Hand-over after the visit to the carton packer

They stack filled cartons on pallets by hand and can no longer staff it. They, and others like them, want a floor-mounted four-axis palletizing robot arm with a vacuum carton gripper. We expect to sell 300 a year.

**What it must do**
- Rating at the tool flange: 120 kg at 2.4 m from the middle of the robot. Later grippers will take several cartons.
- First carton: 410 × 330 × 250 mm, 15 kg.
- Pallet decks are 150 mm high, and a full load's top lies 1.3 m above the floor. Carton centres lie 1.1 to 1.7 m from the robot's axis. Cartons must pass over a full load.
- Swing ±150° at 130°/s. Turn a carton half a turn either way at 350°/s.
- Cartons stay level within 0.5°. Return to a taught place within ±0.5 mm.
- A runaway at full speed must end without wrecking a drive. Renewing small parts afterwards is acceptable.

**What it meets**
- Floor plates with eight M20 anchors, at (±320, ±270) and (±270, ±320) mm from the middle.
- Tool face to ISO 9409-1-125-6-M10.
- A separate cabinet with 400 V drives and 24 V, and air at 6 bar. Cables and air enter near the floor.
- Indoor hall with cardboard dust and occasional splashes: IP54.
- The site's hoist lifts 1.2 t, so the whole robot must weigh less.

**Money and works**
- Works cost under €18,000 without the cabinet. The packer compared us with cheaper arms, so every extra drive will be questioned.
- We are machine builders with our own foundry and machine shop. We have no tooth grinder, and aluminium castings must go out for heat treatment.

The designer's answer:

## What 120 kg at 2.4 m asks

The load weighs 120 × 9.81 = 1,177 N. About the waist its inertia is 120 × 2.4² = 691 kg m². I aim for 145°/s (2.53 rad/s), reached in half a second, so the load alone asks 691 × 5.06 = 3.5 kN m.

The carton hangs level at all times. Four driven motions are therefore enough: swing, out, up and turn.

## Which kind of arm

| Layout | At the brief's limits | Verdict |
|---|---|---|
| Column with a sliding arm | Working from 1.1 to 2.4 m, 1.3 m of arm slides out behind the column and sweeps the cell | Loses on room |
| Jointed arm, motors at elbow and wrist | Load on the shoulder drive: 1,177 × 2.14 = 2.5 kN m. A 79 kg elbow drive adds 79 × 9.81 × 0.92 = 0.71 kN m. Levelling needs a fifth drive | Loses on torque and cost |
| Both arm drives at the shoulder, rods to forearm and wrist | Load on the lower arm's drive: 1,177 × 0.945 × sin 77° = 1.1 kN m | Chosen |

The lower arm is 945 mm long and the forearm 1,025. The shoulder lies 260 mm out and 742.5 up; the flange lies 220 ahead of the wrist pivot and 251.5 below it. The elbow opens to 155° at most, so reach is 260 + 945 sin 77° + 1,025 cos 12° + 220 = 2,403 mm.

To pass a carton over a 1.3 m load, the flange must stand at 1,300 + 250 + 117 = 1,667 mm; the 117 is the gripper. With the forearm raised 20°, the arm does that from 0.98 to 1.90 m out.

## Keeping the carton level without a motor

Two rods and a plate at the elbow form two parallelograms, which tie the wrist's attitude to the turret. A wrist servo would have to hold 1,177 × 0.22 = 259 N m and would need its own drive. The cost aim decides for the rods.

A third parallelogram turns the forearm: a 400 mm crank, the drive rod and the forearm's tail. It is weak when nearly flat, so the controller and two stops keep the arms 25° to 155° apart. At 25° the drive's peak puts 9,000 / (0.4 × sin 25°) = 53 kN on the rod.

The drive rod is bowed 102 mm. With the arms stretched, its pin line passes 400 × sin 25° = 169 mm from the shoulder. A straight rod 74 mm deep would reach in to 132 mm, and the lower arm's foot has a radius of 155.

## Four drives, two motor sizes

| Axis | Asked | Rated / peak | Motor speed |
|---|---|---|---|
| Waist, 142.4:1 | 3.5 kN m to accelerate the load | 3.1 / 7.8 kN m | 3,440 rpm at 145°/s |
| Lower arm, 159:1 | 3.0 kN m held, estimate with links | 3.8 / 9.0 kN m | 2,915 rpm at 110°/s |
| Forearm, 159:1 | 1.65 kN m held, estimate with links | 3.8 / 9.0 kN m | 3,180 rpm at 120°/s |
| Flange, 61:1 | 121 N m for 120 kg of 600 × 400 mm, in 0.3 s | 195 / 580 N m | 4,070 rpm at 400°/s |

The waist's peak leaves 4.3 kN m for the arm's own inertia. The lower arm's drive holds its load within its rating, so I leave out a balancer. Three equal 4.5 kW servos keep purchasing simple. Their brakes hold 55 × 159 = 8.7 kN m at the shoulder.

Cycloidal reducers bring their own main bearings. Lower arm and crank each ride on one reducer and meet only at two end stops, so the two cheek bores need no exact common line. Twelve M16 bolts on Ø180 carry each link's torque by friction: at 90 kN each and a friction of 0.15, 12 × 90 × 0.15 × 0.09 = 14.6 kN m against 9.0.

## A waist with room for cables

A motor on the waist's axis would block the only place where cables twist instead of wrapping round the robot. So the reducer is hollow, and the motor stands 200 mm aside on a 32:128 tooth pair.

Those teeth run at 14.4 m/s. Without a tooth grinder I can't correct a quench's distortion, so both gears are hobbed in steel that is tempered already. Flank stress at peak is 680 MPa of 770, an estimate to be tested. Their 0.2 mm of play shrinks through the reducer: 0.2 / 160 / 35.6 × 2,400 = 0.08 mm at the flange.

## Pivots without play

Every rod eye, the elbow and the wrist pivot have paired taper bearings. A ground ring or sleeve between the cones sets the preload, and the nut clamps a solid stack. In the forks that stack is clamped to one ear only, so the ears aren't drawn together.

## Stopping a runaway

The two arm axes meet seven polyurethane buffers, each in a thin cup of soft aluminium. By estimate a cup crushes at 65 kN and an overrun brings 750 J, which shortens it by 750 / 65 = 12 mm if the drive is off by then. A drive still at its peak presses hardest on the stop that the stretched arms meet, 0.158 m from the shoulder: 9,000 / 0.158 = 57 kN, and 750 / (65 − 57) = 94 mm is far more than the cup's 32. So switches apart from the controller must cut the drives' power ahead of every stop; they aren't in the model yet. Up to 22 kN m, of the 24.5 that the reducer stands for a moment, then passes through a link's bolts, whose friction carries 14.6. So the link may slip by the bolts' play, 0.75 / 90 = 0.5°, and shear its locating pin; pin and bolts are then renewed and the axis is zeroed again.

The waist has a Ø40 pin under the turret. The drive's peak presses it with 7,800 / 0.296 = 26.4 kN, 101 mm below its socket: 424 MPa. A full-speed overrun bends it, and it is renewed.

## What the main pieces are made of

| Pieces | Material | Process and what it asks |
|---|---|---|
| Base, turret, links, rods, levelling plate | ductile iron | Sand cast: draft, cored rooms, raised pads for machining |
| Wrist body | aluminium A356, since it rides at the arm's end | Sand cast, sent out for heat treatment |
| Pins, shafts, waist gears | 42CrMo4 | Turned; gears hobbed |
| Spacers, setting rings, sleeves | 100Cr6 | Turned, hardened, ground |
| Adapters, seal carrier, gear hub, tool flange | C45 | Turned |
| Cable tube, gland, caps, collars | aluminium 6061 | Turned |
| Covers, brackets, connector plate | mild steel | Laser cut, some bent |
| Gripper plate / vacuum rails | 6061 / 6063 | Laser cut and bored / extruded |

At 300 a year, patterns pay. Welded links would need the same boring, after jigs and stress relief.

Servos, reducers, bearings, seals, sockets, buffers, suction cups and ejector are bought.

## Picking up the carton

Nine Ø80 cups pull 9 × 170 = 1,530 N. A 15 kg carton in full swing asks about 600 N, an estimate. The outer cups end 10 mm inside the carton's ends and 25 mm inside its sides. If the air fails, a non-return valve and a 0.4 l reservoir hold the vacuum for a time.

## Cables and hose

The harness lies in one turn on the base's floor, which takes up the swing. It rises through the waist, runs inside both arms and leaves at the nose. The gripper's hose hangs free from a post, long enough for a full turn each way.

## Building and servicing it

1. Build the waist reducer and centre gear into the turret, and bolt it to the base.
2. Add the waist motor and the shoulder reducers, then crank and lower arm, then their motors, whose brakes hold the links. Until then, and whenever a shoulder motor or the drive rod is off, the links must be slung from the hoist or propped, and so must the wrist while a levelling rod is off, since nothing else keeps them from falling.
3. Lower the forearm with its levelling plate into the fork, and press in the elbow shaft.
4. Add the drive rod, then wrist, levelling rods, harness and gripper.

A gauge pin through two reamed holes zeroes each axis. The wired connector plate draws 400 mm out of the standing robot.

## Check against the brief

| Target | Verdict |
|---|---|
| 120 kg at 2.4 m | Reach met, 2,403 mm; holding torque within rating by estimate, load to be tested |
| Pass over 1.3 m loads, 1.1 to 1.7 m out | Met, with at least 55 mm to spare |
| Set down on a 150 mm deck | Met: the flange then stands at 517 mm, with the arms 36° apart at 1.1 m and 76° at 1.7 m |
| 15 kg carton | Grip to be tested |
| ±150° at 130°/s | Met: ±165°, 145°/s |
| Half a turn at 350°/s | Met: ±360°, 400°/s |
| Level within 0.5° | To be tested; estimate 0.2° at worst |
| ±0.5 mm | To be tested |
| Runaway | Open at the arms until the power cut-off is in; then to be tested at waist and arms; the flange has no stop, so there only the controller guards the hose, and it may be what has failed; a torn hose is then renewed |
| Anchors, tool face, supply near the floor | Met: eight Ø22 holes at (±320, ±270) and (±270, ±320) mm; six M10 on Ø125 round an Ø80 bore; the plate for 400 V, 24 V and air is centred 112 mm up |
| IP54 | To be tested; the cable way through the arms is open and drains |
| Under 1.2 t | Met by estimate: 940 kg going by robots of this class, about 1,050 by adding up the pieces. Two M20 eye bolts carry 1,200 kg each in a straight pull |
| €18,000 | Not costed; bought parts and shop hours must be added up before release; served by rod levelling, equal servos, hobbed gears and no balancer |

Weak spots:
- At the ends of travel the cables bend more tightly than is usual, at the waist as on 60 mm instead of 98. This stays open: the loops must be widened, or the cables' maker must approve that bend.
- With all drives at peak, the shoulder bearings see about 12.4 kN m of tilt. Their rating is 11, and only a momentary load may pass it, but these peaks can recur in every cycle. So the controller must cap them until the tilt stays under 11, or the reducers need stronger main bearings; neither is settled.
- This gripper suits cartons up to about 19 kg, not 120: swung cartons want twice the pull they ask, and 15 × 1,530 / (2 × 600) = 19. Heavier ones need more cups or a slower swing.
- The wrist casting's trip to heat treatment adds lead time.

Before the first robot is built, the handbook must limit this gripper to 19 kg cartons at full swing, and handbook and fitters' instructions must both call for the slings or props at every step where a link or the wrist could fall. These are workshop gear, so the model doesn't show them.

design.py (build123d, millimetres) builds the pieces and their assembly, and ends with product, the parts list, where each made piece names the folder of its shop programs. Its other words: bodies: what moves as one, the first standing still; joins: how the copies of a body hold; joints: a tree, each at 0 in the pose drawn; loops: pins that close a linkage; couples: gears, screws, belts and cables; order: each copy with the way it comes from, and how far; show: about six seconds of the product at work; stands: false if it is held, hung or bolted down; mounted: what a wall, door or bench holds; yearly: how many are made in a year; spec: the ratings, loads, sizes and flows of such a product; drives: what moves each axis; tools: tool points with their payload; unit: two parts of one bought reducer or screw; harnesses: wires and cables with their ends, holds and runs, cut to length. Part 1 of 5:

FILE: design.py
"""Four-axis palletizing robot, 120 kg at 2.4 m, with a vacuum carton gripper.

Links are drawn lying flat: x runs from pivot to pivot, z points to the crank's side, and z = 0 is the mould's parting.
A link's casting carries its machining stock; make_<link>() cuts its faces, seats and holes.
"""

from collections import namedtuple
from functools import cache
from math import acos, atan2, copysign, cos, degrees, pi, radians, sin, tan

from build123d import *


Eye = namedtuple("Eye", "x y r")  # a circle that an outline wraps; a plain (x, y, r) is a corner and its radius
Cut = namedtuple("Cut", "kind spots out d depth pitch", defaults=[0, 0])  # kind: face, seat, sink, hole, countersunk or tap; out: away from the metal
Ring = namedtuple("Ring", "bore od width")
Buffer = namedtuple("Buffer", "d height stud stud_l")
Clip = namedtuple("Clip", "bore band up screw hole")  # P-clip: up is its middle above the seat, screw the hole's place beside it
Standoff = namedtuple("Standoff", "thread flats length stud")  # its female thread is as deep as its stud is long
Bend = namedtuple("Bend", "start end angle")  # the flap lies to the left of start -> end
Servo = namedtuple("Servo", "side flange notch length cap_d cap_h pilot pcd screw shaft shaft_l key end_screw power_z plug_d encoder_x")
Reducer = namedtuple("Reducer", "output lip bore body flange flange_from flange_to spigot length carrier_l race")
X, Y, Z = Vector(1, 0, 0), Vector(0, 1, 0), Vector(0, 0, 1)


def polar(length, angle):
    return Vector(length * cos(radians(angle)), length * sin(radians(angle)))


def upright(v):
    """A vector of a link's plane, stood up in the plane of the arm."""
    return Vector(v.X, 0, v.Y)


def circle_of(pcd, count, z=0.0, start=0.0, on=Location()):
    return [(on * Pos(polar(pcd / 2, start + 360 * k / count) + Z * z)).position for k in range(count)]


def link_at(pivot, angle, y=0.0):
    return Plane(pivot + Y * y, x_dir=upright(polar(1, angle)), z_dir=-Y).location


def both_sides(name, kind, spots, z, d, depth=0):
    return {f"{name}, {word} side": Cut(kind, [Vector(x, y, side * z) for x, y in spots], Z * side, d, depth) for word, side in (("near", 1), ("far", -1))}


# ---- Axes and pose
SHOULDER_OUT, SHOULDER_UP = 260, 742.5
LOWER_ARM, FOREARM, CRANK = 945, 1025, 400
WRIST_OUT, FLANGE_DOWN = 220, 251.5
REAR_LEVER, FRONT_LEVER = polar(280, 159), polar(270, 40)  # the short sides of the two levelling parallelograms
WAIST_ANGLE, ARM_LEAN, FOREARM_DIP, FLANGE_ANGLE = -30, 6, 32, 20
WAIST_RANGE, ARM_RANGE, FOREARM_RANGE, FLANGE_RANGE = (-165, 165), (-40, 85), (-20, 120), (-360, 360)
FLANGE_ZERO = 180  # at axis 4's zero the gripper's hose end points forward, and the hose is unwound
FOLD_RANGE, OVERRUN = (25, 155), 0.5  # the angle between the two arms; buffers meet this far past a range
ZERO_D, ZERO_DEPTH, ARM_ZERO, FOREARM_ZERO = 8, 12, 0, 102  # each axis is zeroed by a gauge pin through two reamed holes, axes 2 and 3 at these angles
ARM_Y, PLATE_Y, ROD_Y = 30, 103, 157  # middle planes of the lower arm, levelling plate and levelling rods

SHOULDER = Vector(SHOULDER_OUT, 0, SHOULDER_UP)
ELBOW = SHOULDER + upright(polar(LOWER_ARM, 90 - ARM_LEAN))
WRIST = ELBOW + upright(polar(FOREARM, -FOREARM_DIP))
CRANK_PIN, TAIL_PIN = (pivot - upright(polar(CRANK, -FOREARM_DIP)) for pivot in (SHOULDER, ELBOW))
TURRET_PIN, REAR_PIN = (pivot + upright(REAR_LEVER) for pivot in (SHOULDER, ELBOW))
FRONT_PIN, WRIST_PIN = (pivot + upright(FRONT_LEVER) for pivot in (ELBOW, WRIST))
TOOL = WRIST + Vector(WRIST_OUT, 0, -FLANGE_DOWN)

# ---- Shop standards
DRAFT, POCKET_DRAFT, PAD_SLOPE, STOCK, PAD = 1.5, 3, 35, 3, 2  # a machined pad stands PAD above the cast face
LEAD_IN, SHEET, THICK_SHEET, BEND_K = 0.8, 3, 6, 0.38
EDGE_BREAK = 0.4  # on milled edges that a hand meets; not drawn round the castings' pads
SLIP, EASY, TIGHT = 0.02, 0.1, 0.04  # play of a shaft that is pushed in by hand, and of a large spigot; interference of a pressed pin or bearing cup
DOWEL_TIGHT = 0.02  # an undersize reamer, for an m6 pin
G18, G18_PITCH, G14, G14_PITCH = 9.73, 0.907, 13.16, 1.337  # pipe threads G1/8 and G1/4
PITCH = {3: 0.5, 4: 0.7, 5: 0.8, 6: 1, 8: 1.25, G18: G18_PITCH, 10: 1.5, 12: 1.75, G14: G14_PITCH, 16: 2, 20: 2.5, 24: 3}
CLEAR = {3: 3.4, 4: 4.5, 5: 5.5, 6: 6.6, 8: 9, 10: 11, 12: 13.5, 16: 17.5, 20: 22}
SOCKET_HEAD = {3: (5.5, 2.5), 4: (7, 3), 5: (8.5, 4), 6: (10, 5), 8: (13, 6), 10: (16, 8), 12: (18, 10), 16: (24, 14)}  # ISO 4762: head, key
COUNTERSINK_D, CLINCH_HOLE = 13.6, 8.7  # for ISO 10642 M6, and for a self-clinching nut M6
TOOLING_D = 8  # holes by which a casting is screwed to the machine's table
TIE_PITCH, TIE_REACH, TIE_STEP, TIE_RISE, TIE_TONGUE, TIE_HALF, TONGUE_HALF = 40, 62, 24, 30, 42, 20, 8  # brackets that the harness is tied to
TIE_SCREWS = [Pos(0, s * TIE_PITCH / 2) for s in (1, -1)]
PLUG, PLUG_PITCH, PLUG_L, RAIL_PLUG_L = 12, 1.5, 10, 8  # screw plugs DIN 906
GREASE_WAY, GASKET, GASKET_GAP = 8, 2, 1.6  # flat gaskets are squeezed 20%
FLIP = Rot(180, 0, 0)
UP, DOWN = (Align.CENTER, Align.CENTER, Align.MIN), (Align.CENTER, Align.CENTER, Align.MAX)

# ---- Drives
MAIN_SERVO = Servo(side=180, flange=18, notch=33, length=228, cap_d=100, cap_h=40, pilot=114.3, pcd=200, screw=12, shaft=35, shaft_l=79, key=10, end_screw=8, power_z=150, plug_d=40, encoder_x=42)
WRIST_SERVO = Servo(side=110, flange=12, notch=18, length=224, cap_d=78, cap_h=44, pilot=95, pcd=130, screw=8, shaft=19, shaft_l=55, key=6, end_screw=5, power_z=125, plug_d=26, encoder_x=22)
SERVO_PILOT_H, PILOT_DEPTH, SOCKET_H, ENCODER_BACK = 3, 5, 16, 28
KEY_H, KEYWAY_H = 3, 3.4  # DIN 6885-1: what the key stands out of the shaft, and the depth in the hub
WAIST_UNIT = Reducer(output=310, lip=10, bore=290, body=360, flange=420, flange_from=60, flange_to=89, spigot=360, length=130, carrier_l=126, race=22)
SHOULDER_UNIT = Reducer(output=250, lip=8, bore=216, body=284, flange=335, flange_from=60, flange_to=80, spigot=270, length=125, carrier_l=104, race=16)
WRIST_UNIT = Reducer(output=112, lip=5, bore=96, body=134, flange=160, flange_from=34, flange_to=60, spigot=124, length=70, carrier_l=66, race=8)
WAIST_RATIO, SHOULDER_RATIO, WRIST_RATIO = 35.6, 159, 61
GEAR_MODULE, PINION_TEETH, GEAR_TEETH, GEAR_WIDTH, BACKLASH = 2.5, 32, 128, 24.5, 0.1
SHOULDER_INPUT, WRIST_INPUT = (50, 36, 90, 115), (30, 20, 62, 70)  # input gears: sleeve, teeth, and their ends from the motor's face

# ---- End stops of axes 2 and 3
# A polyurethane buffer takes a touch at jogging speed. It stands in a cup of soft aluminium that crushes at 65 kN, above what the drives can press:
# an overrun at full speed with 120 kg (750 J) shortens it by 12 mm, and it is then renewed. The reducers see 10 to 22 kN m of their 24.5, and no link meets another in that stroke
ARM_BUFFER, CRUSH_CUP, CRUSH_FLOOR = Buffer(30, 30, 8, 20), Ring(41, 50, 32), 4
STOP_H, STOP_SEAT_R, STOP_THREAD = CRUSH_FLOOR + ARM_BUFFER.height, CRUSH_CUP.od / 2 + 2, 19

# ---- Bearings, seals and locknuts
ROD_BEARING, ROD_SEAL, ROD_NUT = Ring(30, 55, 17), Ring(40, 55, 6), Ring(30, 45, 9)  # 32006, KMK6
PIVOT_BEARING, PIVOT_SEAL, PIVOT_NUT = Ring(40, 68, 19), Ring(50, 68, 8), Ring(40, 58, 11)  # 32008, KMK8
ELBOW_BEARING, ELBOW_SEAL, ELBOW_NUT = Ring(60, 95, 23), Ring(70, 95, 10), Ring(60, 80, 14)  # 32012, KMK12
PLATE_BEARING, PLATE_SEAL = Ring(60, 85, 17), Ring(70, 85, 7)  # 32912
ELBOW_INNER_SEAL, PIVOT_INNER_SEAL = PLATE_SEAL, Ring(50, 62, 7)  # toward the forearm's two mouths
MOTOR_SEAL, WRIST_MOTOR_SEAL, TUBE_SEAL = Ring(50, 72, 8), Ring(30, 47, 7), Ring(90, 110, 12)
SEAL_WAY, SEAL_TIGHT = 56, 0.3  # the hole behind a motor seal; what a seal's rubber case is over its size (DIN 3760)
RIB, ROD_RIB_BORE, PLATE_RIB_BORE = 4, 48, 79  # half the shoulder between two bearing cups, and its bores
NUT_PITCH, ELBOW_NUT_PITCH = 1.5, 2
O_RING_CORD, GROOVE_W, GROOVE_DEPTH, GROOVE_AT, FACE_RING = 3.5, 4.3, 2.8, 9, 203  # squeezed 20%; FACE_RING is the bore of the ring round a carrier's bolts
SEALING_WASHER, LOCK_WASHER, RAIL_WASHER = Ring(10.7, 16, 1.5), Ring(6.4, 11, 0.7), Ring(8.4, 16, 1.6)
PINION_WASHER, WRIST_PINION_WASHER = Ring(8.7, 14, 1), Ring(5.7, 9, 1)  # bonded seals under the end screws keep oil and grease out of the keyways

# ---- Base
FOOT, FOOT_R, FOOT_H, FOOT_WAIST = 295, 65, 40, 305  # 720 square
SOLES, SOLE_R = [Vector(sx * FOOT, sy * FOOT) for sx in (1, -1) for sy in (1, -1)], 58
ANCHOR_LONG, ANCHOR_SHORT = 320, 270  # anchors on 640 and 540 spacings
DRUM_R, DRUM_H, DRUM_WALL, DRUM_ROOF = 275, 186, 16, 160
BOX_END, BOX_START, BOX_HALF, BOX_H, BOX_WALL = -365, -200, 140, 212, 15
WINDOW_W, WINDOW_H, WINDOW_R, WINDOW_Z = 210, 130, 14, 112
WAIST_Z, WAIST_PILOT = 190, 6
BASE_PCD, BASE_BOLTS, BASE_BORE = 250, 12, 170
STOP_R, STOP_Z, LUG_HALF, LUG_TOP = 296, 235, 26, 257
BUFFER = Buffer(40, 20, 8, 14)
BOX_BOSS, BOX_BOSS_R, BOX_BOSS_H = (-275, 108), 20, 4
PLATE_W, PLATE_H, PLATE_R = 256, 176, 10  # connector plate
PLATE_SCREWS = [(x, y) for x in (-116, 0, 116) for y in (-77, 77)]
BASE_AT = Rot(0, 0, -WAIST_ANGLE)
BASE_BOND_ON = Plane((-180, -85, DRUM_ROOF + PAD), x_dir=-X, z_dir=-Z).location  # earth point
FLOOR_D, FLOOR_OPENING, FLOOR_PCD, FLOOR_SCREWS, FLOOR_SEAT, BOX_FLOOR = 572, 528, 548, 12, 13, 28  # the cover that shuts the base from below
LINER_D, LINER_T = 2 * (DRUM_R - DRUM_WALL) - 3, 3  # the waist's loop glides on it; it lies on the cover, inside the drum's wall
DRAIN_ON, DRAIN_Z, DRAIN_FACE, DRAIN_RING = Rot(0, 0, 105), 173, 268, 20  # the waist's oil leaves under the reducer, between two bolts
DRAIN_MOUTH, DRAIN_PLUG = DRAIN_ON * Pos(BASE_PCD / 2, 0, WAIST_Z), DRAIN_ON * Pos(DRAIN_FACE, 0, DRAIN_Z) * Rot(0, 90, 0)
WAIST_ZERO_R = 304
PANEL = Plane((BOX_END, 0, WINDOW_Z), x_dir=-Y, z_dir=-X).location
ANCHORS = [Vector(sx * a, sy * b, FOOT_H - PAD) for sx in (1, -1) for sy in (1, -1) for a, b in ((ANCHOR_LONG, ANCHOR_SHORT), (ANCHOR_SHORT, ANCHOR_LONG))]
BASE_CUTS = {
    "soles": Cut("face", SOLES, -Z, 2 * SOLE_R + 4),
    "reducer pad": Cut("face", [Z * (WAIST_Z + WAIST_PILOT)], Z, 344),
    "reducer seat": Cut("seat", [Z * (WAIST_Z + WAIST_PILOT)], Z, WAIST_UNIT.output, WAIST_PILOT),
    "anchor spot faces": Cut("sink", [p + Z * PAD for p in ANCHORS], Z, 42, PAD),
    "anchor holes": Cut("hole", ANCHORS, Z, CLEAR[20], FOOT_H),
    "locating holes": Cut("seat", [Vector(s * ANCHOR_SHORT, ANCHOR_SHORT) for s in (1, -1)], -Z, 20, FOOT_H + 1),
    "tooling holes": Cut("hole", circle_of(610, 4, FOOT_H, 45), Z, TOOLING_D, FOOT_H + 4),
    "carrier bolt spot faces": Cut("sink", circle_of(BASE_PCD, BASE_BOLTS, DRUM_ROOF), -Z, 30, PAD),
    "carrier bolt holes": Cut("hole", circle_of(BASE_PCD, BASE_BOLTS, WAIST_Z), Z, CLEAR[16], WAIST_Z - DRUM_ROOF),
    "connector plate screws": Cut("tap", [(PANEL * Pos(p)).position for p in PLATE_SCREWS], -X, 6, 24),
    "floor seat": Cut("sink", [Z * PAD], -Z, FLOOR_D + 4, FLOOR_SEAT - PAD),
    "floor screws": Cut("tap", circle_of(FLOOR_PCD, FLOOR_SCREWS, FLOOR_SEAT, 15), -Z, 6, 10),
    "bonding spot face": Cut("sink", [BASE_BOND_ON.position - Z * PAD], -Z, 42, PAD),
    "bonding screw": Cut("tap", [BASE_BOND_ON.position], -Z, 6, 11),
    "zeroing hole": Cut("seat", [Vector(-WAIST_ZERO_R, 0, LUG_TOP)], Z, ZERO_D, ZERO_DEPTH),
    "drain ring groove": Cut("sink", [DRAIN_MOUTH.position], Z, DRAIN_RING + 2 * O_RING_CORD, GROOVE_DEPTH),
    "drain mouth": Cut("hole", [DRAIN_MOUTH.position], Z, GREASE_WAY, WAIST_Z - DRAIN_Z),
    "drain way": Cut("hole", [DRAIN_PLUG.position], Plane(DRAIN_PLUG).z_dir, PLUG - PLUG_PITCH, DRAIN_FACE - BASE_PCD / 2 + 3),
    "drain port": Cut("tap", [DRAIN_PLUG.position], Plane(DRAIN_PLUG).z_dir, PLUG, 14, PLUG_PITCH),
    **{f"{word} buffer stud": Cut("tap", [Vector(-STOP_R, s * LUG_HALF, STOP_Z)], Y * s, BUFFER.stud, 17) for word, s in (("left", 1), ("right", -1))},
}

# ---- Turret
SKIRT_R, SKIRT_Z, SKIRT_TOP, BULGE_R = 232, WAIST_Z + WAIST_UNIT.flange_to, 338, 118
NECK_R, MOTOR_NECK_R, DECK_Z, DECK_TOP = 192, 88, 415, 450
SKIRT_BLEND, NECK_BLEND = (198, 136, 160), (172, 96, 40)  # corners between drum and bulge, with x toward the motor
GEAR_ROOM_R, GEAR_ROOM_TOP, PINION_ROOM_R = 172, 424, 50
WAIST_MOTOR_SPOT = polar(GEAR_MODULE * (PINION_TEETH + GEAR_TEETH) / 2, WAIST_MOTOR_BEARING := 239)
MOTOR_PAD, MOTOR_PAD_Z, MOTOR_PAD_TOP = 186, 436, 480
WAIST_MOTOR_AT = Pos(WAIST_MOTOR_SPOT + Z * MOTOR_PAD_TOP) * Rot(0, 0, -50)
WAIST_UNIT_AT = Pos(0, 0, WAIST_Z)
WAIST_PCD, CASE_PCD, CASE_SCREWS = 392, 310, 16
OUTPUT_Y, CHEEK_IN, CHEEK_OUT, ADAPTER_H = 115, 200, 260, 35
CHEEK_FACE = CHEEK_OUT - STOCK
CHEEK_PAD = OUTPUT_Y + SHOULDER_UNIT.flange_to
LINK_PILOT, LINK_RIM = 5, 133  # lower arm and crank are centred on their reducers' outputs
DECK_REAR, DECK_FRONT = 15, 380
CHEEKS = {side: [(38, DECK_Z, 0), (DECK_FRONT, DECK_Z, 0), Eye(SHOULDER_OUT, SHOULDER_UP, r)] for side, r in ((1, 180), (-1, 190))}
CHEEK_POCKET = [(165, 456, 18), (325, 456, 18), (325, 555, 18), (165, 555, 18)]
CABLE_HOLE, CABLE_HOLE_D, CHEEK_WALL = (232, 492), 58, 24
EYE_BOLT_X, EYE_BOLT_Z = 388, 932
SYNC_LUG, SYNC_HOLE = [(215, 900, 0), (372, 900, 0), (342, 972, 45), (248, 972, 45)], Vector(304, -CHEEK_IN - 22, 950)
BRACKET = [(40, DECK_TOP - 5, 0), (110, DECK_TOP - 5, 0), (110, 800, 0), (225, 905, 0), (130, 868, 130), Eye(TURRET_PIN.X, TURRET_PIN.Z, 56), (32, 700, 300)]
EAR_H, ROD_GAP = 50, 29  # an ear that carries a pin alone; half the room that a rod's eye takes
NOSE_Z, NOSE_END, NOSE_HALF, STOP_PIN_D, STOP_PIN_L = 334, 374, 42, 40, 117
STOP_PIN_SOCKET, STOP_PIN_SHANK = 70, 40
FRONT_WALL_IN, FRONT_WALL_TOP = 334, 562
HAUNCH_R, CHEEK_FOOT_R = 45, 16  # the far cheek takes the arm's whole swing, so it is blended into front wall and deck
CHEEK_FOOT, CHEEK_FOOT_H = (39, 159, CHEEK_IN - 1, CHEEK_IN + 38, 7), 70  # round the bracket's root, as far as the pocket
CRANK_STOP_AT = Pos(119.5, -78, 535) * Rot(0, -16, 0)  # the crank lies flat on a buffer here with the forearm raised
REAR_STOP_AT = Pos(FRONT_WALL_IN - 4, 87, 531) * Rot(0, -90, 0)  # the lower arm's toe meets a buffer here as the arm leans back
HORN_R, HORN_Z, HORN_BEARING = 210, 133, -43  # the crank's horn meets a buffer here with the forearm swung under
DIP_STOP_AT = link_at(SHOULDER, HORN_BEARING) * Pos(HORN_R, -STOP_H, HORN_Z) * Rot(-90, 0, 0)
TUBE_TOP, TUBE_BORE, TUBE_FLANGE, TUBE_FLANGE_H, TUBE_PCD = 455, 80, 130, 8, 114
SEAL_CARRIER_H, SEAL_CARRIER_FLOOR, SEAL_CARRIER_PLAY = 13.5, 4, 0.5  # the play under the motor's pilot lets its flange seat
SEAL_CARRIER_SEAT = SERVO_PILOT_H + SEAL_CARRIER_PLAY + SEAL_CARRIER_H
WAIST_HOLLOW, SLEEVE_TOP, SLEEVE_D = 100, 140, 150
SLEEVE_BEARING, SLEEVE_BEARING_Z = Ring(140, 175, 18), 96  # 6828
GEAR_BORE, GEAR_PCD, GEAR_WINDOW_PCD, GEAR_WINDOW_D = 110, 130, 220, 66
GEAR_HUB_H, GEAR_SPIGOT, HUB_BORE = 56, 10, 95  # the hub lifts the centre gear to the motor's shaft
GEAR_BEARING, GEAR_BEARING_Z, GEAR_FLOAT = Ring(105, 130, 13), 422, 0.5  # 6821 in the gear room's roof: the mesh lies between it and the reducer's 6828, which locates the hub
GLAND_FLANGE, GLAND_FLANGE_H, GLAND_PCD, GLAND_D, GLAND_DEPTH, GLAND_LIP = 144, 6, 128, 74, 60, 4  # the gland caps the cable tube and turns the harness with the turret
DECK_PAD = DECK_TOP + 7
GLAND_INSERT, GLAND_AT = Ring(36, 62, 30), Pos(0, 0, DECK_PAD)
DECK_TIES_AT = [Pos(96, -18, DECK_PAD), Pos(96, 48, DECK_PAD), Pos(52, 112, DECK_PAD) * Rot(0, 0, 20)]
UNIT_AT = [link_at(SHOULDER, 0, OUTPUT_Y) * Rot(0, 180, 0), link_at(SHOULDER, 0, -OUTPUT_Y)]  # output faces of axes 2 and 3
ARM_STOP_AT, ARM_STOP_PITCH = Pos(426, ARM_Y, 570) * Rot(0, -5, 0), 64  # the lower arm lies flat on two buffers here, each over a rib
SHELF_RIB, SHELF_RIB_W = [(365, 446, 0), (375, 446, 0), (452, 552, 0), (365, 552, 0)], 30
EYE_BOLTS = [Vector(EYE_BOLT_X, s * (CHEEK_IN + 26), EYE_BOLT_Z) for s in (1, -1)]
WAIST_INLET = Pos(-115, 75, DECK_TOP)
ARM_ZERO_HOLE = polar(206, 144)  # in the lower arm's toe
PIN_HEAD_D, PIN_HEAD_H = 42, 5
TURRET_CUTS = {
    "skirt": Cut("face", [Z * SKIRT_Z], -Z, WAIST_UNIT.flange + 8),
    "waist reducer seat": Cut("seat", [Z * SKIRT_Z], -Z, WAIST_UNIT.spigot, 42),
    "gear bearing boss": Cut("face", [Z * GEAR_BEARING_Z], -Z, GEAR_BEARING.od + 26),
    "gear bearing seat": Cut("seat", [Z * GEAR_BEARING_Z], -Z, GEAR_BEARING.od, GEAR_BEARING.width + GEAR_FLOAT),
    "gear bearing relief": Cut("sink", [Z * (GEAR_BEARING_Z + GEAR_BEARING.width + GEAR_FLOAT)], -Z, GEAR_BEARING.od - 6, 1.5),
    "waist case screws": Cut("tap", circle_of(WAIST_PCD, CASE_SCREWS, SKIRT_Z), -Z, 12, 25),
    "stop pin face": Cut("sink", [Vector(STOP_R, 0, NOSE_Z)], -Z, STOP_PIN_D + 8, PAD),
    "stop pin pilot": Cut("hole", [Vector(STOP_R, 0, NOSE_Z)], -Z, 24, STOP_PIN_SOCKET + 2 * PAD),
    "stop pin socket": Cut("seat", [Vector(STOP_R, 0, NOSE_Z + PAD)], -Z, STOP_PIN_D, STOP_PIN_SOCKET),
    "stop pin screw seat": Cut("sink", [Vector(STOP_R, 0, DECK_TOP)], Z, 28, PAD),
    "stop pin screw": Cut("hole", [Vector(STOP_R, 0, DECK_TOP - PAD)], Z, CLEAR[10], DECK_TOP - NOSE_Z - STOP_PIN_SOCKET),
    "motor pad": Cut("face", [WAIST_MOTOR_AT.position], Z, 244),
    "motor pilot": Cut("seat", [WAIST_MOTOR_AT.position], Z, MAIN_SERVO.pilot, SEAL_CARRIER_SEAT),
    "motor screws": Cut("tap", circle_of(MAIN_SERVO.pcd, 4, 0, 45, WAIST_MOTOR_AT), Z, 12, 21),
    "tube boss": Cut("face", [Z * DECK_PAD], Z, GLAND_FLANGE + 6),
    "gland screws": Cut("tap", circle_of(GLAND_PCD, 4, 0, 45, GLAND_AT), Z, 6, 12),
    "tube way": Cut("sink", [Z * DECK_PAD], Z, TUBE_SEAL.bore + 6, DECK_PAD - GEAR_BEARING_Z - GEAR_BEARING.width),
    "tube seal seat": Cut("seat", [Z * DECK_PAD], Z, TUBE_SEAL.od, TUBE_SEAL.width + 1),
    "tie bracket pads": Cut("face", [at.position for at in DECK_TIES_AT], Z, 66),
    "tie bracket screws": Cut("tap", [(at * p).position for at in DECK_TIES_AT for p in TIE_SCREWS], Z, 6, 12),
    **{f"{word} buffer stud": Cut("tap", [at.position], Plane(at).z_dir, ARM_BUFFER.stud, STOP_THREAD) for word, at in (("crank", CRANK_STOP_AT), ("rear", REAR_STOP_AT), ("dip", DIP_STOP_AT))},
    "arm buffer studs": Cut("tap", circle_of(ARM_STOP_PITCH, 2, 0, 90, ARM_STOP_AT), Plane(ARM_STOP_AT).z_dir, ARM_BUFFER.stud, STOP_THREAD),
    "eye bolt seats": Cut("sink", [p + Z * PAD for p in EYE_BOLTS], Z, 42, PAD),
    "eye bolt threads": Cut("tap", EYE_BOLTS, Z, 20, 35),
    "tooling hole in the lug": Cut("hole", [SYNC_HOLE], -Y, CLEAR[6], 21),
    "zeroing hole of axis 1": Cut("seat", [polar(WAIST_ZERO_R, WAIST_MOTOR_BEARING) + Z * (SKIRT_Z + PAD)], -Z, ZERO_D, SKIRT_TOP - SKIRT_Z),
    "zeroing hole of axis 2": Cut("seat", [(link_at(SHOULDER, 90 - ARM_ZERO, CHEEK_OUT) * Pos(ARM_ZERO_HOLE)).position], Y, ZERO_D, CHEEK_OUT - CHEEK_IN + 1),
    "zeroing hole of axis 3": Cut("seat", [SYNC_HOLE], -Y, ZERO_D, 21),
    "equipment thread": Cut("tap", [Vector(340, SYNC_HOLE.Y, 942)], -Y, 6, 12),
    "tooling holes in the deck": Cut("hole", [Vector(280, s * 130, DECK_TOP) for s in (1, -1)], Z, TOOLING_D, DECK_TOP - DECK_Z + 1),
    "tooling hole in the bracket": Cut("hole", [Vector(30, CHEEK_IN + 32, 765)], Y, TOOLING_D, 29),
    "oil inlet": Cut("tap", [WAIST_INLET.position], Z, PLUG, 30, PLUG_PITCH),
    "levelling pin head": Cut("sink", [TURRET_PIN + Y * (ROD_Y + ROD_GAP + EAR_H)], Y, PIN_HEAD_D + 2, PIN_HEAD_H),
    "levelling pin bore": Cut("seat", [TURRET_PIN + Y * (ROD_Y + ROD_GAP + EAR_H - PIN_HEAD_H)], Y, ROD_BEARING.bore, EAR_H),
}
TURRET_BACK_FACES = {"levelling pin pad": Cut("face", [TURRET_PIN + Y * (ROD_Y + ROD_GAP)], -Y, 46)}
for word, side, unit_at in (("far", 1, UNIT_AT[0]), ("near", -1, UNIT_AT[1])):
    TURRET_CUTS |= {
        f"{word} screw ring face": Cut("sink", [SHOULDER + Y * side * CHEEK_OUT], Y * side, 340, STOCK),
        f"{word} reducer bore": Cut("seat", [SHOULDER + Y * side * CHEEK_FACE], Y * side, SHOULDER_UNIT.spigot, 67),
        f"{word} case screws": Cut("hole", circle_of(CASE_PCD, CASE_SCREWS, CHEEK_FACE - OUTPUT_Y, 180 / CASE_SCREWS, unit_at), Y * side, CLEAR[12], 67),
    }
    TURRET_BACK_FACES[f"{word} reducer pad"] = Cut("face", [SHOULDER + Y * side * CHEEK_PAD], -Y * side, 342)
CARRIER_PCD, CARRIER_BOLTS = 180, 12
# The pilot centres a link on its reducer, and one diamond pin clocks it: the pin's lands bear along the bolt circle, and it is relieved toward the axis
DOWEL_PCD, DOWEL_D, DOWEL_L, DOWEL_LAND, DOWEL_PULLER = 124, 12, 40, 2, 6
ADAPTER_PCD, PLUG_PCD, ADAPTER_SINK = 244, 240, 12.5

# ---- Lower arm
ARM_AT = link_at(SHOULDER, 90 - ARM_LEAN, ARM_Y)
ARM_SIDE = [Eye(0, 0, 155), (600, -140, 1800), Eye(LOWER_ARM, 0, 71), (600, 48, 1500), (175, 22, 60)]
ARM_PLAN = [(-200, 70, 0), (465, 70, 200), (680, 145, 90), (1060, 145, 0)]  # half widths
ARM_WALL, ARM_EDGE = 12, 16
FORK_ROOT, FORK_GAP, FORK_PAD, FOOT_GAP = 712, 107, 148, 44
ARM_LUG, ARM_LUG_HALF = [(275, 10, 0), (410, 10, 0), (410, 26, 0), (368, 44, 30), (363, 82, 10), (301, 82, 10), (300, 36, 22), (275, 20, 0)], 52
ARM_RIB, ARM_RIB_HALF = [(660, 30, 0), (708, 30, 0), (706, 66, 6), (676, 64, 6)], 45
FOLD_STOP_ON = Plane((332, 78, -26), z_dir=Y).location  # the lug's buffer catches the crank as the arms fold
TOE_FACE, TOE_IN, TOE_PAD_FROM = REAR_STOP_AT.position.X - STOP_H - SHOULDER_OUT + 1, 31, -184  # its tip is thickened inward to the width of the stop
ARM_TOE, ARM_TOE_ON = [(-85, -115, 0), (-20, -240, 12), (TOE_FACE, -240, 4), (TOE_FACE, -115, 0)], Rot(0, 0, ARM_RANGE[0] - OVERRUN - 90)
ARM_HEEL, ARM_HEEL_TOP, ARM_HEEL_ON = [(137, -3, 6), (188, -3, 6), (180, 48, 10), (130, 48, 10)], 127, Rot(0, 0, -35)  # meets the crank's buffer as the arms stretch
ARM_FLANGE, ARM_HALF, FOOT_END = ARM_Y - OUTPUT_Y, ARM_PLAN[0][1], 190  # the face toward the reducer; the foot's thick flanges run on under the heel
ARM_STRIKE = (95, -130)  # from here to the foot's end the front wall is thicker, where it meets its stops
EAR_RELIEF = [(800, -110, 0), (1040, -110, 0), (1040, 49, 0), (976, -39, 48)]  # the far ear makes way for the upper levelling rod
ROOT_FRONT, ROOT_REAR = [(672, -128, 3), (720, -140, 3), (720, -106, 3)], [(682, 62, 3), (720, 36, 3), (720, 70, 3)]  # the fork's root is bevelled for forearm and levelling plate
HATCH_D, COVER_D, COVER_PCD = 76, 112, 96  # hand holes
ARM_HATCH_AT = Pos(330, -62, -72) * FLIP
ARM_TIE_AT = Plane((FORK_ROOT, -22, 73), x_dir=-Z, z_dir=X).location
ARM_BOND_ON = Plane((FORK_ROOT, -22, -73), x_dir=-Y, z_dir=X).location  # earth point
ARM_CUTS = {
    "bonding screw": Cut("tap", [ARM_BOND_ON.position], X, 6, 11),
    **both_sides("ear pad", "face", [(LOWER_ARM, 0)], FORK_PAD, 112),
    "near ear bore": Cut("seat", [Vector(LOWER_ARM, 0, FORK_PAD)], Z, ELBOW_SEAL.bore, FORK_PAD - FORK_GAP + 1),
    "far ear bore": Cut("seat", [Vector(LOWER_ARM, 0, -FORK_PAD)], -Z, ELBOW_BEARING.bore, FORK_PAD - FORK_GAP + PAD + STOCK + 2),
    "tooling hole in the lug": Cut("hole", [Vector(350, 56, ARM_LUG_HALF)], Z, TOOLING_D, 2 * ARM_LUG_HALF + 1),
    "tooling holes in the toe": Cut("hole", [(ARM_TOE_ON * Pos(x, -168, ARM_FLANGE + PAD)).position for x in (-35, 13)], -Z, TOOLING_D, 41),
    "zeroing hole": Cut("seat", [ARM_ZERO_HOLE + Z * (ARM_FLANGE + PAD)], -Z, ZERO_D, ZERO_DEPTH),
    "buffer stud": Cut("tap", [FOLD_STOP_ON.position], Y, ARM_BUFFER.stud, STOP_THREAD),
    "reducer pad": Cut("face", [Z * (ARM_FLANGE - LINK_PILOT)], -Z, 2 * LINK_RIM + 4),
    "reducer seat": Cut("seat", [Z * (ARM_FLANGE - LINK_PILOT)], -Z, SHOULDER_UNIT.output, LINK_PILOT),
    "carrier bolts": Cut("tap", circle_of(CARRIER_PCD, CARRIER_BOLTS, ARM_FLANGE, 15), -Z, 16, 29),
    "carrier dowel": Cut("seat", circle_of(DOWEL_PCD, 1, ARM_FLANGE), -Z, DOWEL_D, DOWEL_L / 2),
    "cover pad": Cut("face", [ARM_HATCH_AT.position], -Z, COVER_D + 6),
    "cover screws": Cut("tap", circle_of(COVER_PCD, 4, 0, 45, ARM_HATCH_AT), -Z, 6, 17),
    "tie bracket screws": Cut("tap", [(ARM_TIE_AT * p).position for p in TIE_SCREWS], X, 6, 18),
}
ARM_BACK_FACES = {"spacer pad": Cut("face", [Vector(LOWER_ARM, 0, PAD - FORK_GAP)], Z, 88)}
CAP_D, CAP_H, CAP_WALL, CAP_BOSS_D, CAP_BOSS_H, CAP_SINK_D, CAP_GAP = 106, 20, 5, 36, 8, 15, 1

# ---- Crank
CRANK_AT = link_at(SHOULDER, -FOREARM_DIP)
CRANK_SIDE = [Eye(-CRANK, 0, 52), (-335, -58, 120), (-240, -108, 300), Eye(0, 0, 126), (-150, 22, 70), (-318, 20, 90)]
CRANK_PLAN = [(-480, -52, 0), (-275, -52, 40), (-165, 58, 40), (160, 58, 0), (160, 112, 0), (-135, 112, 150), (-335, 52, 120), (-480, 52, 0)]
CRANK_HUB, CRANK_PARTING, CLEVIS_PAD, CLEVIS_GAP = 58, 104, 54, 31
CRANK_POCKET = [(-320, -50, 14), (-240, -88, 20), (-170, -92, 14), (-170, 4, 14), (-294, 4, 14)]
CRANK_SLOT = [(-480, -90, 0), (-345, -90, 0), (-335, -30, 30), (-290, 50, 0), (-290, 90, 0), (-480, 90, 0)]
CRANK_TOE, CRANK_TOE_ON = [(50, -108, 0), (166, -68, 12), (186, 0.2 - STOP_H, 4), (100, 0.2 - STOP_H, 0)], ARM_HEEL_ON * Rot(0, 0, 180 - FOLD_RANGE[1] - OVERRUN)
STRETCH_Z = 73
STRETCH_STOP_ON = CRANK_TOE_ON * Pos(158, -STOP_H - 0.6, STRETCH_Z) * Rot(-90 - DRAFT, 0, 0)
# The horn's web passes between the lower arm's heel and the reducer; its head stands clear of the reducer's case
HORN_WEB = [(100, -66, 0), (160, -1, 20), (HORN_R - 30, -1, 0), (HORN_R - 30, 36, 0), (96, 80, 0)]
HORN_HEAD = [(149, -1, 4), (HORN_R + STOP_SEAT_R, -1, 4), (HORN_R + STOP_SEAT_R, 20, 10), (140, 58, 8)]
HORN_ON = Rot(0, 0, HORN_BEARING + FOREARM_RANGE[1] + OVERRUN) * Pos(0, 1)
CRANK_STRIKER, CRANK_STRIKER_ON = [(303, 111, 4), (361, 111, 4), (361, 125, 4), (335, 135, 10), (303, 135, 6)], Rot(0, 0, 180 - FOLD_RANGE[0] + OVERRUN)  # on the far ear, for the lug's buffer
CRANK_ZERO_HOLE = (link_at(SHOULDER, -FOREARM_ZERO).inverse() * Pos(SYNC_HOLE.X, -CRANK_PARTING, SYNC_HOLE.Z)).position
CLEVIS_CUTS = {
    **both_sides("clevis pad", "face", [(-CRANK, 0)], CLEVIS_PAD, 76),
    "near pin bore": Cut("seat", [Vector(-CRANK, 0, CLEVIS_PAD)], Z, PIN_HEAD_D, CLEVIS_PAD - CLEVIS_GAP + 1),
    "spacer pad": Cut("face", [Vector(-CRANK, 0, -ROD_GAP)], Z, PIN_HEAD_D - 1),
    "far pin bore": Cut("seat", [Vector(-CRANK, 0, -ROD_GAP)], Z, ROD_BEARING.bore, CLEVIS_PAD - ROD_GAP + STOCK),
}
CRANK_CUTS = {
    **CLEVIS_CUTS,
    "reducer pad": Cut("face", [Z * (OUTPUT_Y + LINK_PILOT)], Z, 2 * LINK_RIM + 4),
    "reducer seat": Cut("seat", [Z * (OUTPUT_Y + LINK_PILOT)], Z, SHOULDER_UNIT.output, LINK_PILOT),
    "tooling holes": Cut("hole", [Vector(x, y, CRANK_HUB) for x, y in ((-115, -92), (-145, 0))], -Z, TOOLING_D, 56),
    "zeroing hole": Cut("seat", [CRANK_ZERO_HOLE], Z, ZERO_D, ZERO_DEPTH),
    "carrier bolts": Cut("tap", circle_of(CARRIER_PCD, CARRIER_BOLTS, OUTPUT_Y, 15), Z, 16, 29),
    "carrier dowel": Cut("seat", circle_of(DOWEL_PCD, 1, OUTPUT_Y), Z, DOWEL_D, DOWEL_L / 2),
}
CRANK_STUD = {"buffer stud": Cut("tap", [STRETCH_STOP_ON.position], Plane(STRETCH_STOP_ON).z_dir, ARM_BUFFER.stud, STOP_THREAD)}

# ---- Forearm
FOREARM_AT = link_at(ELBOW, -FOREARM_DIP)
FOREARM_SIDE = [Eye(FOREARM, 0, 57), (520, 117, 2000), (85, 201, 600), (-183, 191, 60), (-312, 58, 20), (-312, -4, 20), (-118, 20, 50), (-82, 0, 22), Eye(0, 0, 68), (82, 0, 22), (140, 3, 80), (195, 24, 120)]
FOREARM_HALF, TIP_HALF, TAPER_FROM, TAPER_TO = 70, 50, 240, 720
FOREARM_PLAN = [(-330, 20, 0), (-224, FOREARM_HALF, 20), (TAPER_FROM, FOREARM_HALF, 800), (TAPER_TO, TIP_HALF, 800), (1100, TIP_HALF, 0)]
FOREARM_ROOM = [(-222, 76, 12), (-70, 76, 30), (60, 36, 30), (195, 34, 100), (985, -44, 12), (985, 52, 12), (520, 108, 2000), (85, 192, 590), (-178, 181, 50), (-222, 136, 20)]
FOREARM_WALL, FOREARM_EDGE = 9, 12
TAIL_SIDE = [Eye(-CRANK, 0, 59), (-332, -12, 45), (-210, 6, 12), (-210, 78, 12)]
TAIL_PLAN = [(-480, 52, 0), (-340, 52, 12), (-324, 42, 12), (-190, 42, 0)]
TAIL_SLOT = [(-480, -90, 0), (-286, -90, 0), (-336, -5, 30), (-338, 90, 0), (-480, 90, 0)]
TAIL_WINDOW, TAIL_RECESS, TAIL_WINDOW_W = ((-282, 34), (-246, 40)), ((-198, 42), (-132, 50)), 30
ELBOW_MOUTH = [(-66, -110, 0), (225, -110, 0), (225, 70, 20), (-66, 90, 20)]  # the harness enters between the two bearing lugs
NOSE_MOUTH = [(985, -90, 0), (1130, -90, 0), (1130, 110, 0), (905, 110, 0), (905, -20, 10), (985, -30, 10)]
CHIN, CHIN_HALF = [(955, -40, 0), (968, -78, 8), (1020, -76, 12), (1035, -40, 0)], 34
MOTOR_DENT, MOTOR_DENT_HALF = [(799, 62, 8), (876, 114, 5), (764, 114, 5)], 37  # takes the wrist motor's cap as the forearm swings under
ELBOW_GAP, NOSE_GAP = 26, 17  # half gaps between the lugs
MOUTH_R = 8  # in the corners of both mouths, which every swing twists
ELBOW_CAGE, NOSE_CAGE, RING_CAGE = 5, 4, 3  # room for a taper bearing's cage behind its cup
ELBOW_SEAT, NOSE_SEAT = ELBOW_GAP + ELBOW_INNER_SEAL.width + ELBOW_CAGE, NOSE_GAP + PIVOT_INNER_SEAL.width + NOSE_CAGE  # where the cups stop
NOSE_PAD = NOSE_SEAT + PIVOT_BEARING.width + 1 + PIVOT_SEAL.width
FOREARM_TIES = [Vector(173, 110, FOREARM_HALF), Vector(769, 29, TIP_HALF)]
FOREARM_TIE_AT = [Pos(p - Z * FOREARM_WALL) * FLIP for p in FOREARM_TIES]
FOREARM_HATCH_AT = Pos(769, 29, -TIP_HALF - PAD) * FLIP
FOREARM_COVER_L, FOREARM_COVER_W, FOREARM_COVER_PITCH = 130, 70, 110
FOREARM_BOND_ON = Plane((742, 29, TIP_HALF - FOREARM_WALL - 10), x_dir=-X, z_dir=-Z).location  # earth point behind the hand hole
FOREARM_CUTS = {
    "bonding screw": Cut("tap", [FOREARM_BOND_ON.position], -Z, 6, 11),
    **CLEVIS_CUTS,
    **both_sides("elbow pad", "face", [(0, 0)], FOREARM_HALF + PAD, 114),
    **both_sides("elbow bearing seat", "seat", [(0, 0)], FOREARM_HALF + PAD, ELBOW_BEARING.od - TIGHT, FOREARM_HALF + PAD - ELBOW_SEAT),
    **both_sides("elbow seal seat", "seat", [(0, 0)], ELBOW_SEAT, ELBOW_INNER_SEAL.od, ELBOW_SEAT - ELBOW_GAP + 1),
    **both_sides("nose pad", "face", [(FOREARM, 0)], NOSE_PAD, 92),
    **both_sides("nose bearing seat", "seat", [(FOREARM, 0)], NOSE_PAD, PIVOT_BEARING.od - TIGHT, NOSE_PAD - NOSE_SEAT),
    **both_sides("nose seal seat", "seat", [(FOREARM, 0)], NOSE_SEAT, PIVOT_INNER_SEAL.od, NOSE_SEAT - NOSE_GAP + 1),
    "tie bracket screws": Cut("countersunk", [p + s.position for p in FOREARM_TIES for s in TIE_SCREWS], Z, CLEAR[6], FOREARM_WALL + 1),
    "tooling holes": Cut("hole", [FOREARM_TIES[0] + s.position - Z * 2 * FOREARM_HALF for s in TIE_SCREWS], -Z, CLEAR[6], FOREARM_WALL + 1),
    "equipment threads": Cut("tap", [Vector(-81, 96, 70), Vector(-31, 96, 70), Vector(322, 108, 67), Vector(322, 73, 67), Vector(450, 56, 62), Vector(450, 91, 62)], Z, 6, 12),
    "cover pad": Cut("face", [FOREARM_HATCH_AT.position], -Z, FOREARM_COVER_L + 6),
    "cover screws": Cut("tap", circle_of(FOREARM_COVER_PITCH, 2, on=FOREARM_HATCH_AT), -Z, 6, 14),
}

# ---- Rods: length, bow, depth, half thickness, half web, eye radius, and the radius that blends the eye in
Rod = namedtuple("Rod", "length bow depth half web eye blend")
# Axis 3's peak torque, with the arms 25 degrees apart, puts 53 kN on the drive rod. With the shear that bends its chords, that makes 210 MPa at the eye end
# of the outer windows, the worst place
DRIVE_ROD, LOWER_ROD, UPPER_ROD = Rod(LOWER_ARM, 102, 74, 45, 34, 50, 90), Rod(LOWER_ARM, 92, 43, 25, 0, 42, 260), Rod(FOREARM, 0, 42, 22, 15, 42, 130)
ROD_RELIEF_R, ROD_RELIEF_HALF = SHOULDER_UNIT.flange / 2 + 5, 15  # the lower rod's far side makes way for the reducer's flange as the arm overruns forward
ROD_WINDOWS, ROD_WINDOW_W = [(0.145, 0.25), (0.325, 0.44), (0.56, 0.675), (0.75, 0.855)], 40  # as shares of the bow's length
EYE_HALF, DRIVE_ROD_SWELL = 28, (74, 118)  # the drive rod thickens between these distances from each eye
PIN_PRESSED, PIN_GRIP, PIN_THREAD = 18, 2 * CLEVIS_PAD - PIN_HEAD_H, 10
PULLER = Cut("tap", [Z * PIN_HEAD_H], Z, 16, 16)


def rod_cuts(rod):
    eyes = [(0, 0), (rod.length, 0)]
    return {
        **both_sides("eye pads", "face", eyes, EYE_HALF, 2 * rod.eye - 12),
        **both_sides("bearing seats", "seat", eyes, EYE_HALF, ROD_BEARING.od - TIGHT, EYE_HALF - RIB),
        "shoulder bores": Cut("hole", [Vector(x, y, RIB + STOCK) for x, y in eyes], Z, ROD_RIB_BORE, 2 * (RIB + STOCK) + 2),
    }


# ---- Levelling plate
PLATE_AT = link_at(ELBOW, 0, PLATE_Y)
PLATE_PINS = [(REAR_LEVER.X, REAR_LEVER.Y), (FRONT_LEVER.X, FRONT_LEVER.Y)]
PLATE_SIDE = [Eye(0, 0, 62), Eye(*PLATE_PINS[1], 42), (-20, 100, 300), Eye(*PLATE_PINS[0], 40)]
PLATE_POCKETS = [[(-215, 58, 8), (-66, -14, 8), (-40, 86, 8), (-208, 114, 8)], [(64, -6, 8), (178, 120, 8), (150, 168, 8), (10, 92, 8)]]
PLATE_HALF, PLATE_WEB, PLATE_HUB = 22, 16, 29
PLATE_CUTS = {
    **both_sides("hub pad", "face", [(0, 0)], PLATE_HUB, 112),
    **both_sides("bearing seat", "seat", [(0, 0)], PLATE_HUB, PLATE_BEARING.od - TIGHT, PLATE_HUB - RIB),
    "shoulder bore": Cut("sink", [Z * RIB], Z, PLATE_RIB_BORE, 2 * RIB + 1),
    **both_sides("pin pads", "face", PLATE_PINS, EAR_H / 2, 72),
    "tooling holes": Cut("hole", [Vector(x, y, PLATE_WEB) for x, y in ((-98, 70), (105, 85))], Z, TOOLING_D, 2 * PLATE_WEB + 1),
    "pin heads": Cut("sink", [Vector(x, y, EAR_H / 2) for x, y in PLATE_PINS], Z, PIN_HEAD_D + 2, PIN_HEAD_H),
    "pin bores": Cut("seat", [Vector(x, y, EAR_H / 2 - PIN_HEAD_H) for x, y in PLATE_PINS], Z, ROD_BEARING.bore, EAR_H - PIN_HEAD_H + 1),
}

# ---- Wrist
WRIST_AT = link_at(WRIST, 0)
PLATFORM_R, PLATFORM_TOP, PLATFORM_BOTTOM = 108, -120, -156
WRIST_EAR = [Eye(0, 0, 60), (125, -153, 30), (225, -153, 10), (225, -124, 10), (185, -116, 60)]
EAR_RECESS, EAR_RECESS_DEPTH = [(0, -100, 5), (105, -170, 5), (150, -170, 5), (150, -112, 12), (76, -22, 10)], 5
WRIST_GAP, WRIST_EAR_IN, WRIST_EAR_OUT = 60, 62, 96
TOWER = [(-18, 12, 14), (20, -25, 14), (170, -150, 14), (252, -150, 14), (246, 226, 14), (176, 226, 14), (160, 178, 30)]

TOWER_WINDOW = [(45, 8, 12), (190, -105, 12), (200, 145, 12)]
TOWER_IN, TOWER_OUT, TOWER_PAD = -84, -110, -112
TOWER_FACE = EAR_H + ROD_GAP - ROD_Y
TOWER_HEAD, TOWER_LEDGE, LEDGE_FACE = (176, 242, 122, 224), (178, 262, 139, 150), -66  # the pad round the pin, and the ledge under it
POST_X, POST_FOOT, POST_TOP = 250, 86, 476
POST_Y, POST_BOSS_TOP = 200, 128  # the hose's post stands on a boss beyond the upper rod, so that both arms fold past post and hose
POST_SCREWS = [(POST_X + dx, y) for dx in (-14, 14) for y in (POST_FOOT + 11, POST_BOSS_TOP - 11)]
CABLE_POST, CABLE_POST_ON, CABLE_CLIP_TURN = Standoff(8, 13, 60, 14), Plane((133, -96, 23), x_dir=X, z_dir=Y).location, 25  # clamps the wrist motor's cables in front of the pivot
SHAFT_HEAD_D = 54
WRIST_PANEL_UP, WRIST_PANEL_OUT, WRIST_PANEL_IN, WRIST_PANEL_PITCH = 35, 76, 48, 64  # where the dress pack is plugged, behind the motor
WRIST_PANEL_ON = Pos(214, WRIST_PANEL_UP, TOWER_PAD) * FLIP
WRIST_UNIT_AT = Pos(WRIST + Vector(WRIST_OUT, 0, PLATFORM_BOTTOM - WRIST_UNIT.flange_to))
WRIST_MOTOR_AT = Pos(WRIST + Vector(WRIST_OUT, 0, PLATFORM_TOP))
PLATFORM = Plane((WRIST_OUT, 0, 0), x_dir=X, z_dir=Y).location
WRIST_PCD, WRIST_SCREWS, OUTPUT_PCD, WRIST_CORE = 147, 12, 58, 38
WRIST_INLET = PLATFORM * Rot(0, 0, -15) * Pos(PLATFORM_R, 0, -139) * Rot(0, 90, 0)  # the grease leaves under the reducer, through the tool flange
WRIST_PORTS = {f"grease {word}": Cut(kind, [WRIST_INLET.position], Plane(WRIST_INLET).z_dir, *size) for word, kind, size in (("way", "hole", (GREASE_WAY, 91)), ("port", "tap", (PLUG, 14, PLUG_PITCH)))}
FLANGE_ZERO_HOLE = polar(95, 22)  # in the platform and the gripper's plate
WRIST_CUTS = {
    "tooling holes in the tower": Cut("hole", [Vector(x, y, TOWER_IN) for x, y in ((224, -70), (210, 100))], Z, TOOLING_D, 27),
    "tooling holes in the platform": Cut("hole", [Vector(WRIST_OUT + x, PLATFORM_TOP - PAD, z) for x, z in ((96, 0), (70, -66), (70, 66))], Y, TOOLING_D, 34),
    "near shaft bore": Cut("seat", [Z * WRIST_EAR_OUT], Z, SHAFT_HEAD_D, WRIST_EAR_OUT - WRIST_EAR_IN + 1),
    "head pad": Cut("face", [FRONT_LEVER + Z * TOWER_FACE], Z, PIN_HEAD_D + 2),
    "pin head": Cut("sink", [FRONT_LEVER + Z * TOWER_FACE], Z, PIN_HEAD_D + 2, PIN_HEAD_H),
    "post pad": Cut("face", [Vector(POST_X, (POST_FOOT + POST_BOSS_TOP) / 2, -POST_Y)], -Z, 72),
    "post screws": Cut("tap", [Vector(x, y, -POST_Y) for x, y in POST_SCREWS], -Z, 8, 18),
    "nut pad": Cut("face", [Z * TOWER_PAD], -Z, 76),
    "panel pad": Cut("face", [WRIST_PANEL_ON.position], -Z, 70),
    "panel screws": Cut("tap", [(WRIST_PANEL_ON * p).position for p in TIE_SCREWS], -Z, 6, 14),
    "far shaft bore": Cut("seat", [Z * TOWER_PAD], -Z, PIVOT_BEARING.bore, 61),
    "pin pad": Cut("face", [FRONT_LEVER + Z * (TOWER_FACE - EAR_H)], -Z, 70),
    "pin bore": Cut("seat", [FRONT_LEVER + Z * (TOWER_FACE - EAR_H)], -Z, ROD_BEARING.bore, EAR_H - 2),
    "motor face": Cut("sink", [Vector(WRIST_OUT, PLATFORM_TOP + STOCK, 0)], Y, 150, STOCK),
    "motor pilot": Cut("seat", [Vector(WRIST_OUT, PLATFORM_TOP, 0)], Y, WRIST_SERVO.pilot, PILOT_DEPTH),
    "seal seat": Cut("seat", [Vector(WRIST_OUT, PLATFORM_TOP - PILOT_DEPTH, 0)], Y, WRIST_MOTOR_SEAL.od, WRIST_MOTOR_SEAL.width + 1),
    "cable post pad": Cut("face", [CABLE_POST_ON.position], Y, 30),
    "cable post": Cut("tap", [CABLE_POST_ON.position], Y, 8, 17),
    "motor screws": Cut("tap", circle_of(WRIST_SERVO.pcd, 4, PLATFORM_TOP, 45, PLATFORM), Y, 8, 16),
    "reducer pad": Cut("face", [Vector(WRIST_OUT, PLATFORM_BOTTOM, 0)], -Y, WRIST_UNIT.flange + 8),
    "reducer seat": Cut("seat", [Vector(WRIST_OUT, PLATFORM_BOTTOM, 0)], -Y, WRIST_UNIT.spigot, 11),
    "case screws": Cut("tap", circle_of(WRIST_PCD, WRIST_SCREWS, PLATFORM_BOTTOM, 0, PLATFORM), -Y, 6, 16),
    "zeroing hole": Cut("seat", [(PLATFORM * Pos(FLANGE_ZERO_HOLE + Z * (PLATFORM_BOTTOM + PAD))).position], -Y, ZERO_D, PLATFORM_TOP - PLATFORM_BOTTOM - PAD),
}
WRIST_BACK_FACES = {"spacer pad": Cut("face", [-Z * WRIST_GAP], Z, 60)}
TOOL_D, TOOL_PCD, TOOL_BORE, TOOL_BORE_DEPTH, TOOL_DOWEL = 160, 125, 80, 8, 10  # ISO 9409-1-125-6-M10
TOOL_H, TOOL_RIM, TOOL_SINK, TOOL_WAY = FLANGE_DOWN + PLATFORM_BOTTOM - WRIST_UNIT.flange_to, 3, 20, 24

# ---- Gripper and hose
TOOL_AT = Pos(TOOL) * Rot(0, 0, FLANGE_ANGLE)
GRIPPER_FROM, GRIPPER_TO, GRIPPER_W, GRIPPER_T, GRIPPER_BORE, GRIPPER_PILOT = -250, 230, 290, 12, 70, 66
RAIL_L, RAIL, RAIL_BORE, RAIL_YS = 640, 40, 8.8, (-100, 0, 100)
RAIL_SLOT, RAIL_LIP, RAIL_LIP_R, RAIL_GROOVE_W, RAIL_GROOVE = 8.2, 4.5, 0.5, 14.5, 12.2  # slot 8 of the 40 series
RAIL_SCREWS = [(x, y) for y in RAIL_YS for x in (-105, 105)]
CUP_XS, STEM_H, CUP_D, CUP_H, CUP_HEX_H = (-155, 0, 155), 23, 80, 42, 6
PORT_THREAD, ELBOW_DROP, ELBOW_REACH = 7, 16, 22
CARTON = (410, 330, 250)
FEED_X, CLIP_X = 240, -290
HOSE_D, COLLAR_BORE, COLLAR_D, COLLAR_H, COLLAR_PCD, COLLAR_RIM = 34, 41, 70, 30, 58, 90
HOSE_BUSH = Ring(HOSE_D, COLLAR_BORE + 0.6, COLLAR_H - 4)  # grips the hose in the lower collar
HOSE_CLIP, CABLE_CLIP, CLIP_LEG = Clip(HOSE_D, 15, 20, 25, 6.4), Clip(16, 20, 11, 19, 8.4), 2
BAR_W, BAR_T = 50, 15  # flat bar of the hose's post and saddle
BAR_SCREWS = [Pos(s * 14, 0) for s in (1, -1)]
COLLAR_ON, SADDLE_ON, SADDLE_H = Pos(42, 30), Pos(165, 14), 50
SADDLE_CLIP_ON = Plane((HOSE_CLIP.screw, -BAR_T / 2, -16), x_dir=-X, z_dir=-Y).location
VALVE_BOX, EJECTOR, UNIT_FOOT = (150, 96, 66), (44, 170, 52), 4
RESERVOIR, RESERVOIR_ON = (140, 54, 60), Pos(143, -50)  # hangs under the plate, between two rails
POST_AT = Pos(WRIST + Vector(POST_X, POST_Y + BAR_T / 2, POST_TOP))
COLLAR_AT = POST_AT * COLLAR_ON * Pos(0, 0, THICK_SHEET)
HOSE_ARM_AT = COLLAR_AT * Pos(0, 0, COLLAR_H)
VALVE_BOX_ON, EJECTOR_ON = Pos(-190, 48) * Rot(0, 0, 90), Pos(170, 20)
VALVE_BOX_SCREWS = [Pos(s * (VALVE_BOX[0] / 2 + 8), 0) for s in (1, -1)]
EJECTOR_SCREWS = [Pos(0, s * (EJECTOR[1] / 2 + 8)) for s in (1, -1)]
RESERVOIR_SCREWS = [Pos(s * (RESERVOIR[0] / 2 + 8), 0) for s in (1, -1)]
RESERVOIR_AT = TOOL_AT * RESERVOIR_ON * Pos(0, 0, -GRIPPER_T) * FLIP
VALVE_PORTS = {"air in": ((87, 22, 30), X), "signal in": ((87, -22, 30), X), "air": ((-87, -22, 16), -X), "blow-off": ((-87, -22, 38), -X), "sensor": ((60, -60, 25), -Y)}  # mouth and way out
EJECTOR_PORTS = {
    "air": ((-34, -70, 16), -X), "blow-off": ((-34, -70, 38), -X), "switch": ((-34, 70, 25), -X),
    "reservoir": ((34, -54, 28), X), **{f"vacuum {k}": ((34, y, 28), X) for k, y in enumerate((-72, 20, 45), 1)},
}
RESERVOIR_PORTS = {"vacuum": ((82, -14, 30), X)}
GRIPPER_THREADS = [on * p for on, places in ((VALVE_BOX_ON, VALVE_BOX_SCREWS), (EJECTOR_ON, EJECTOR_SCREWS), (RESERVOIR_ON, RESERVOIR_SCREWS)) for p in places]

# ---- Connector plate and encoder board
POWER_SOCKET_ON, SIGNAL_SOCKET_ON, TOOL_SOCKET_ON, AIR_UNION_ON = Pos(-58, 0), Pos(-5, -40), Pos(38, -40), Pos(76, -40)
EARTHS_ON = [Pos(-28, 50) * Rot(0, 0, -90), Pos(92, -16) * Rot(0, 0, 180)]  # studs for the supply's earth and the base's lead; their lugs point along x
CELL_HOLDER_ON, CELL_HOLDER_M, CELL_HOLDER_BACK = Pos(84, 30), 20, 48
POWER_CUTOUT, POWER_SCREWS = (35, 112), [Pos(x, y) for x in (-16, 16) for y in (-65, 65)]  # heavy-duty housing, size 24B
POWER_MODULES, MODULE_PITCH = [(2, 2)] * 4 + [(3, 2), (4, 3)], 14.7  # columns and rows of contacts in its six modules
# A bar on the plate clamps the harness. So the wired plate draws 400 mm out of the standing robot, and the waist's loop pays out behind it
HARNESS_BAR_ON, HARNESS_BAR_L = Pos(-93, 0) * Rot(0, 0, 90), 210
BAR_CLIPS_ON = [Plane((-HOSE_CLIP.screw, -BAR_T / 2, back - HARNESS_BAR_L), x_dir=X, z_dir=-Y).location for back in (40, 10)]
BOARD_W, BOARD_H, BOARD_T, STANDOFF_H, SOCKET_BACK, SOCKET_NOSE = 76, 62, 1.6, 10, 16, 20
EARTH_LUG_H = 0.8
BOARD_POST = Standoff(3, 5.5, STANDOFF_H, 6)
BOARD_SCREWS = [Pos(x, y) for x in (-33, 33) for y in (-26, 26)]
BOARD_ON = Pos(22, 24, -STANDOFF_H) * Rot(0, 180, 0)

# ---- Cuts in the turned and flat pieces
ADAPTER_CUTS = {
    "screw heads": Cut("sink", circle_of(ADAPTER_PCD, 4, ADAPTER_H, 45), Z, 17.5, ADAPTER_SINK),
    "screw holes": Cut("hole", circle_of(ADAPTER_PCD, 4, ADAPTER_H - ADAPTER_SINK, 45), Z, CLEAR[10], ADAPTER_H - ADAPTER_SINK + 1),
    "motor screws": Cut("tap", circle_of(MAIN_SERVO.pcd, 4, ADAPTER_H, 45), Z, 12, 21),
    "grease ways": Cut("hole", circle_of(PLUG_PCD, 2, ADAPTER_H, 90), Z, TOOLING_D, ADAPTER_H + 1),
    "grease ports": Cut("tap", circle_of(PLUG_PCD, 2, ADAPTER_H, 90), Z, PLUG, 14, PLUG_PITCH),
    "grease pockets": Cut("sink", circle_of(PLUG_PCD - 14, 2, 0, 90), -Z, 28, 4),
}
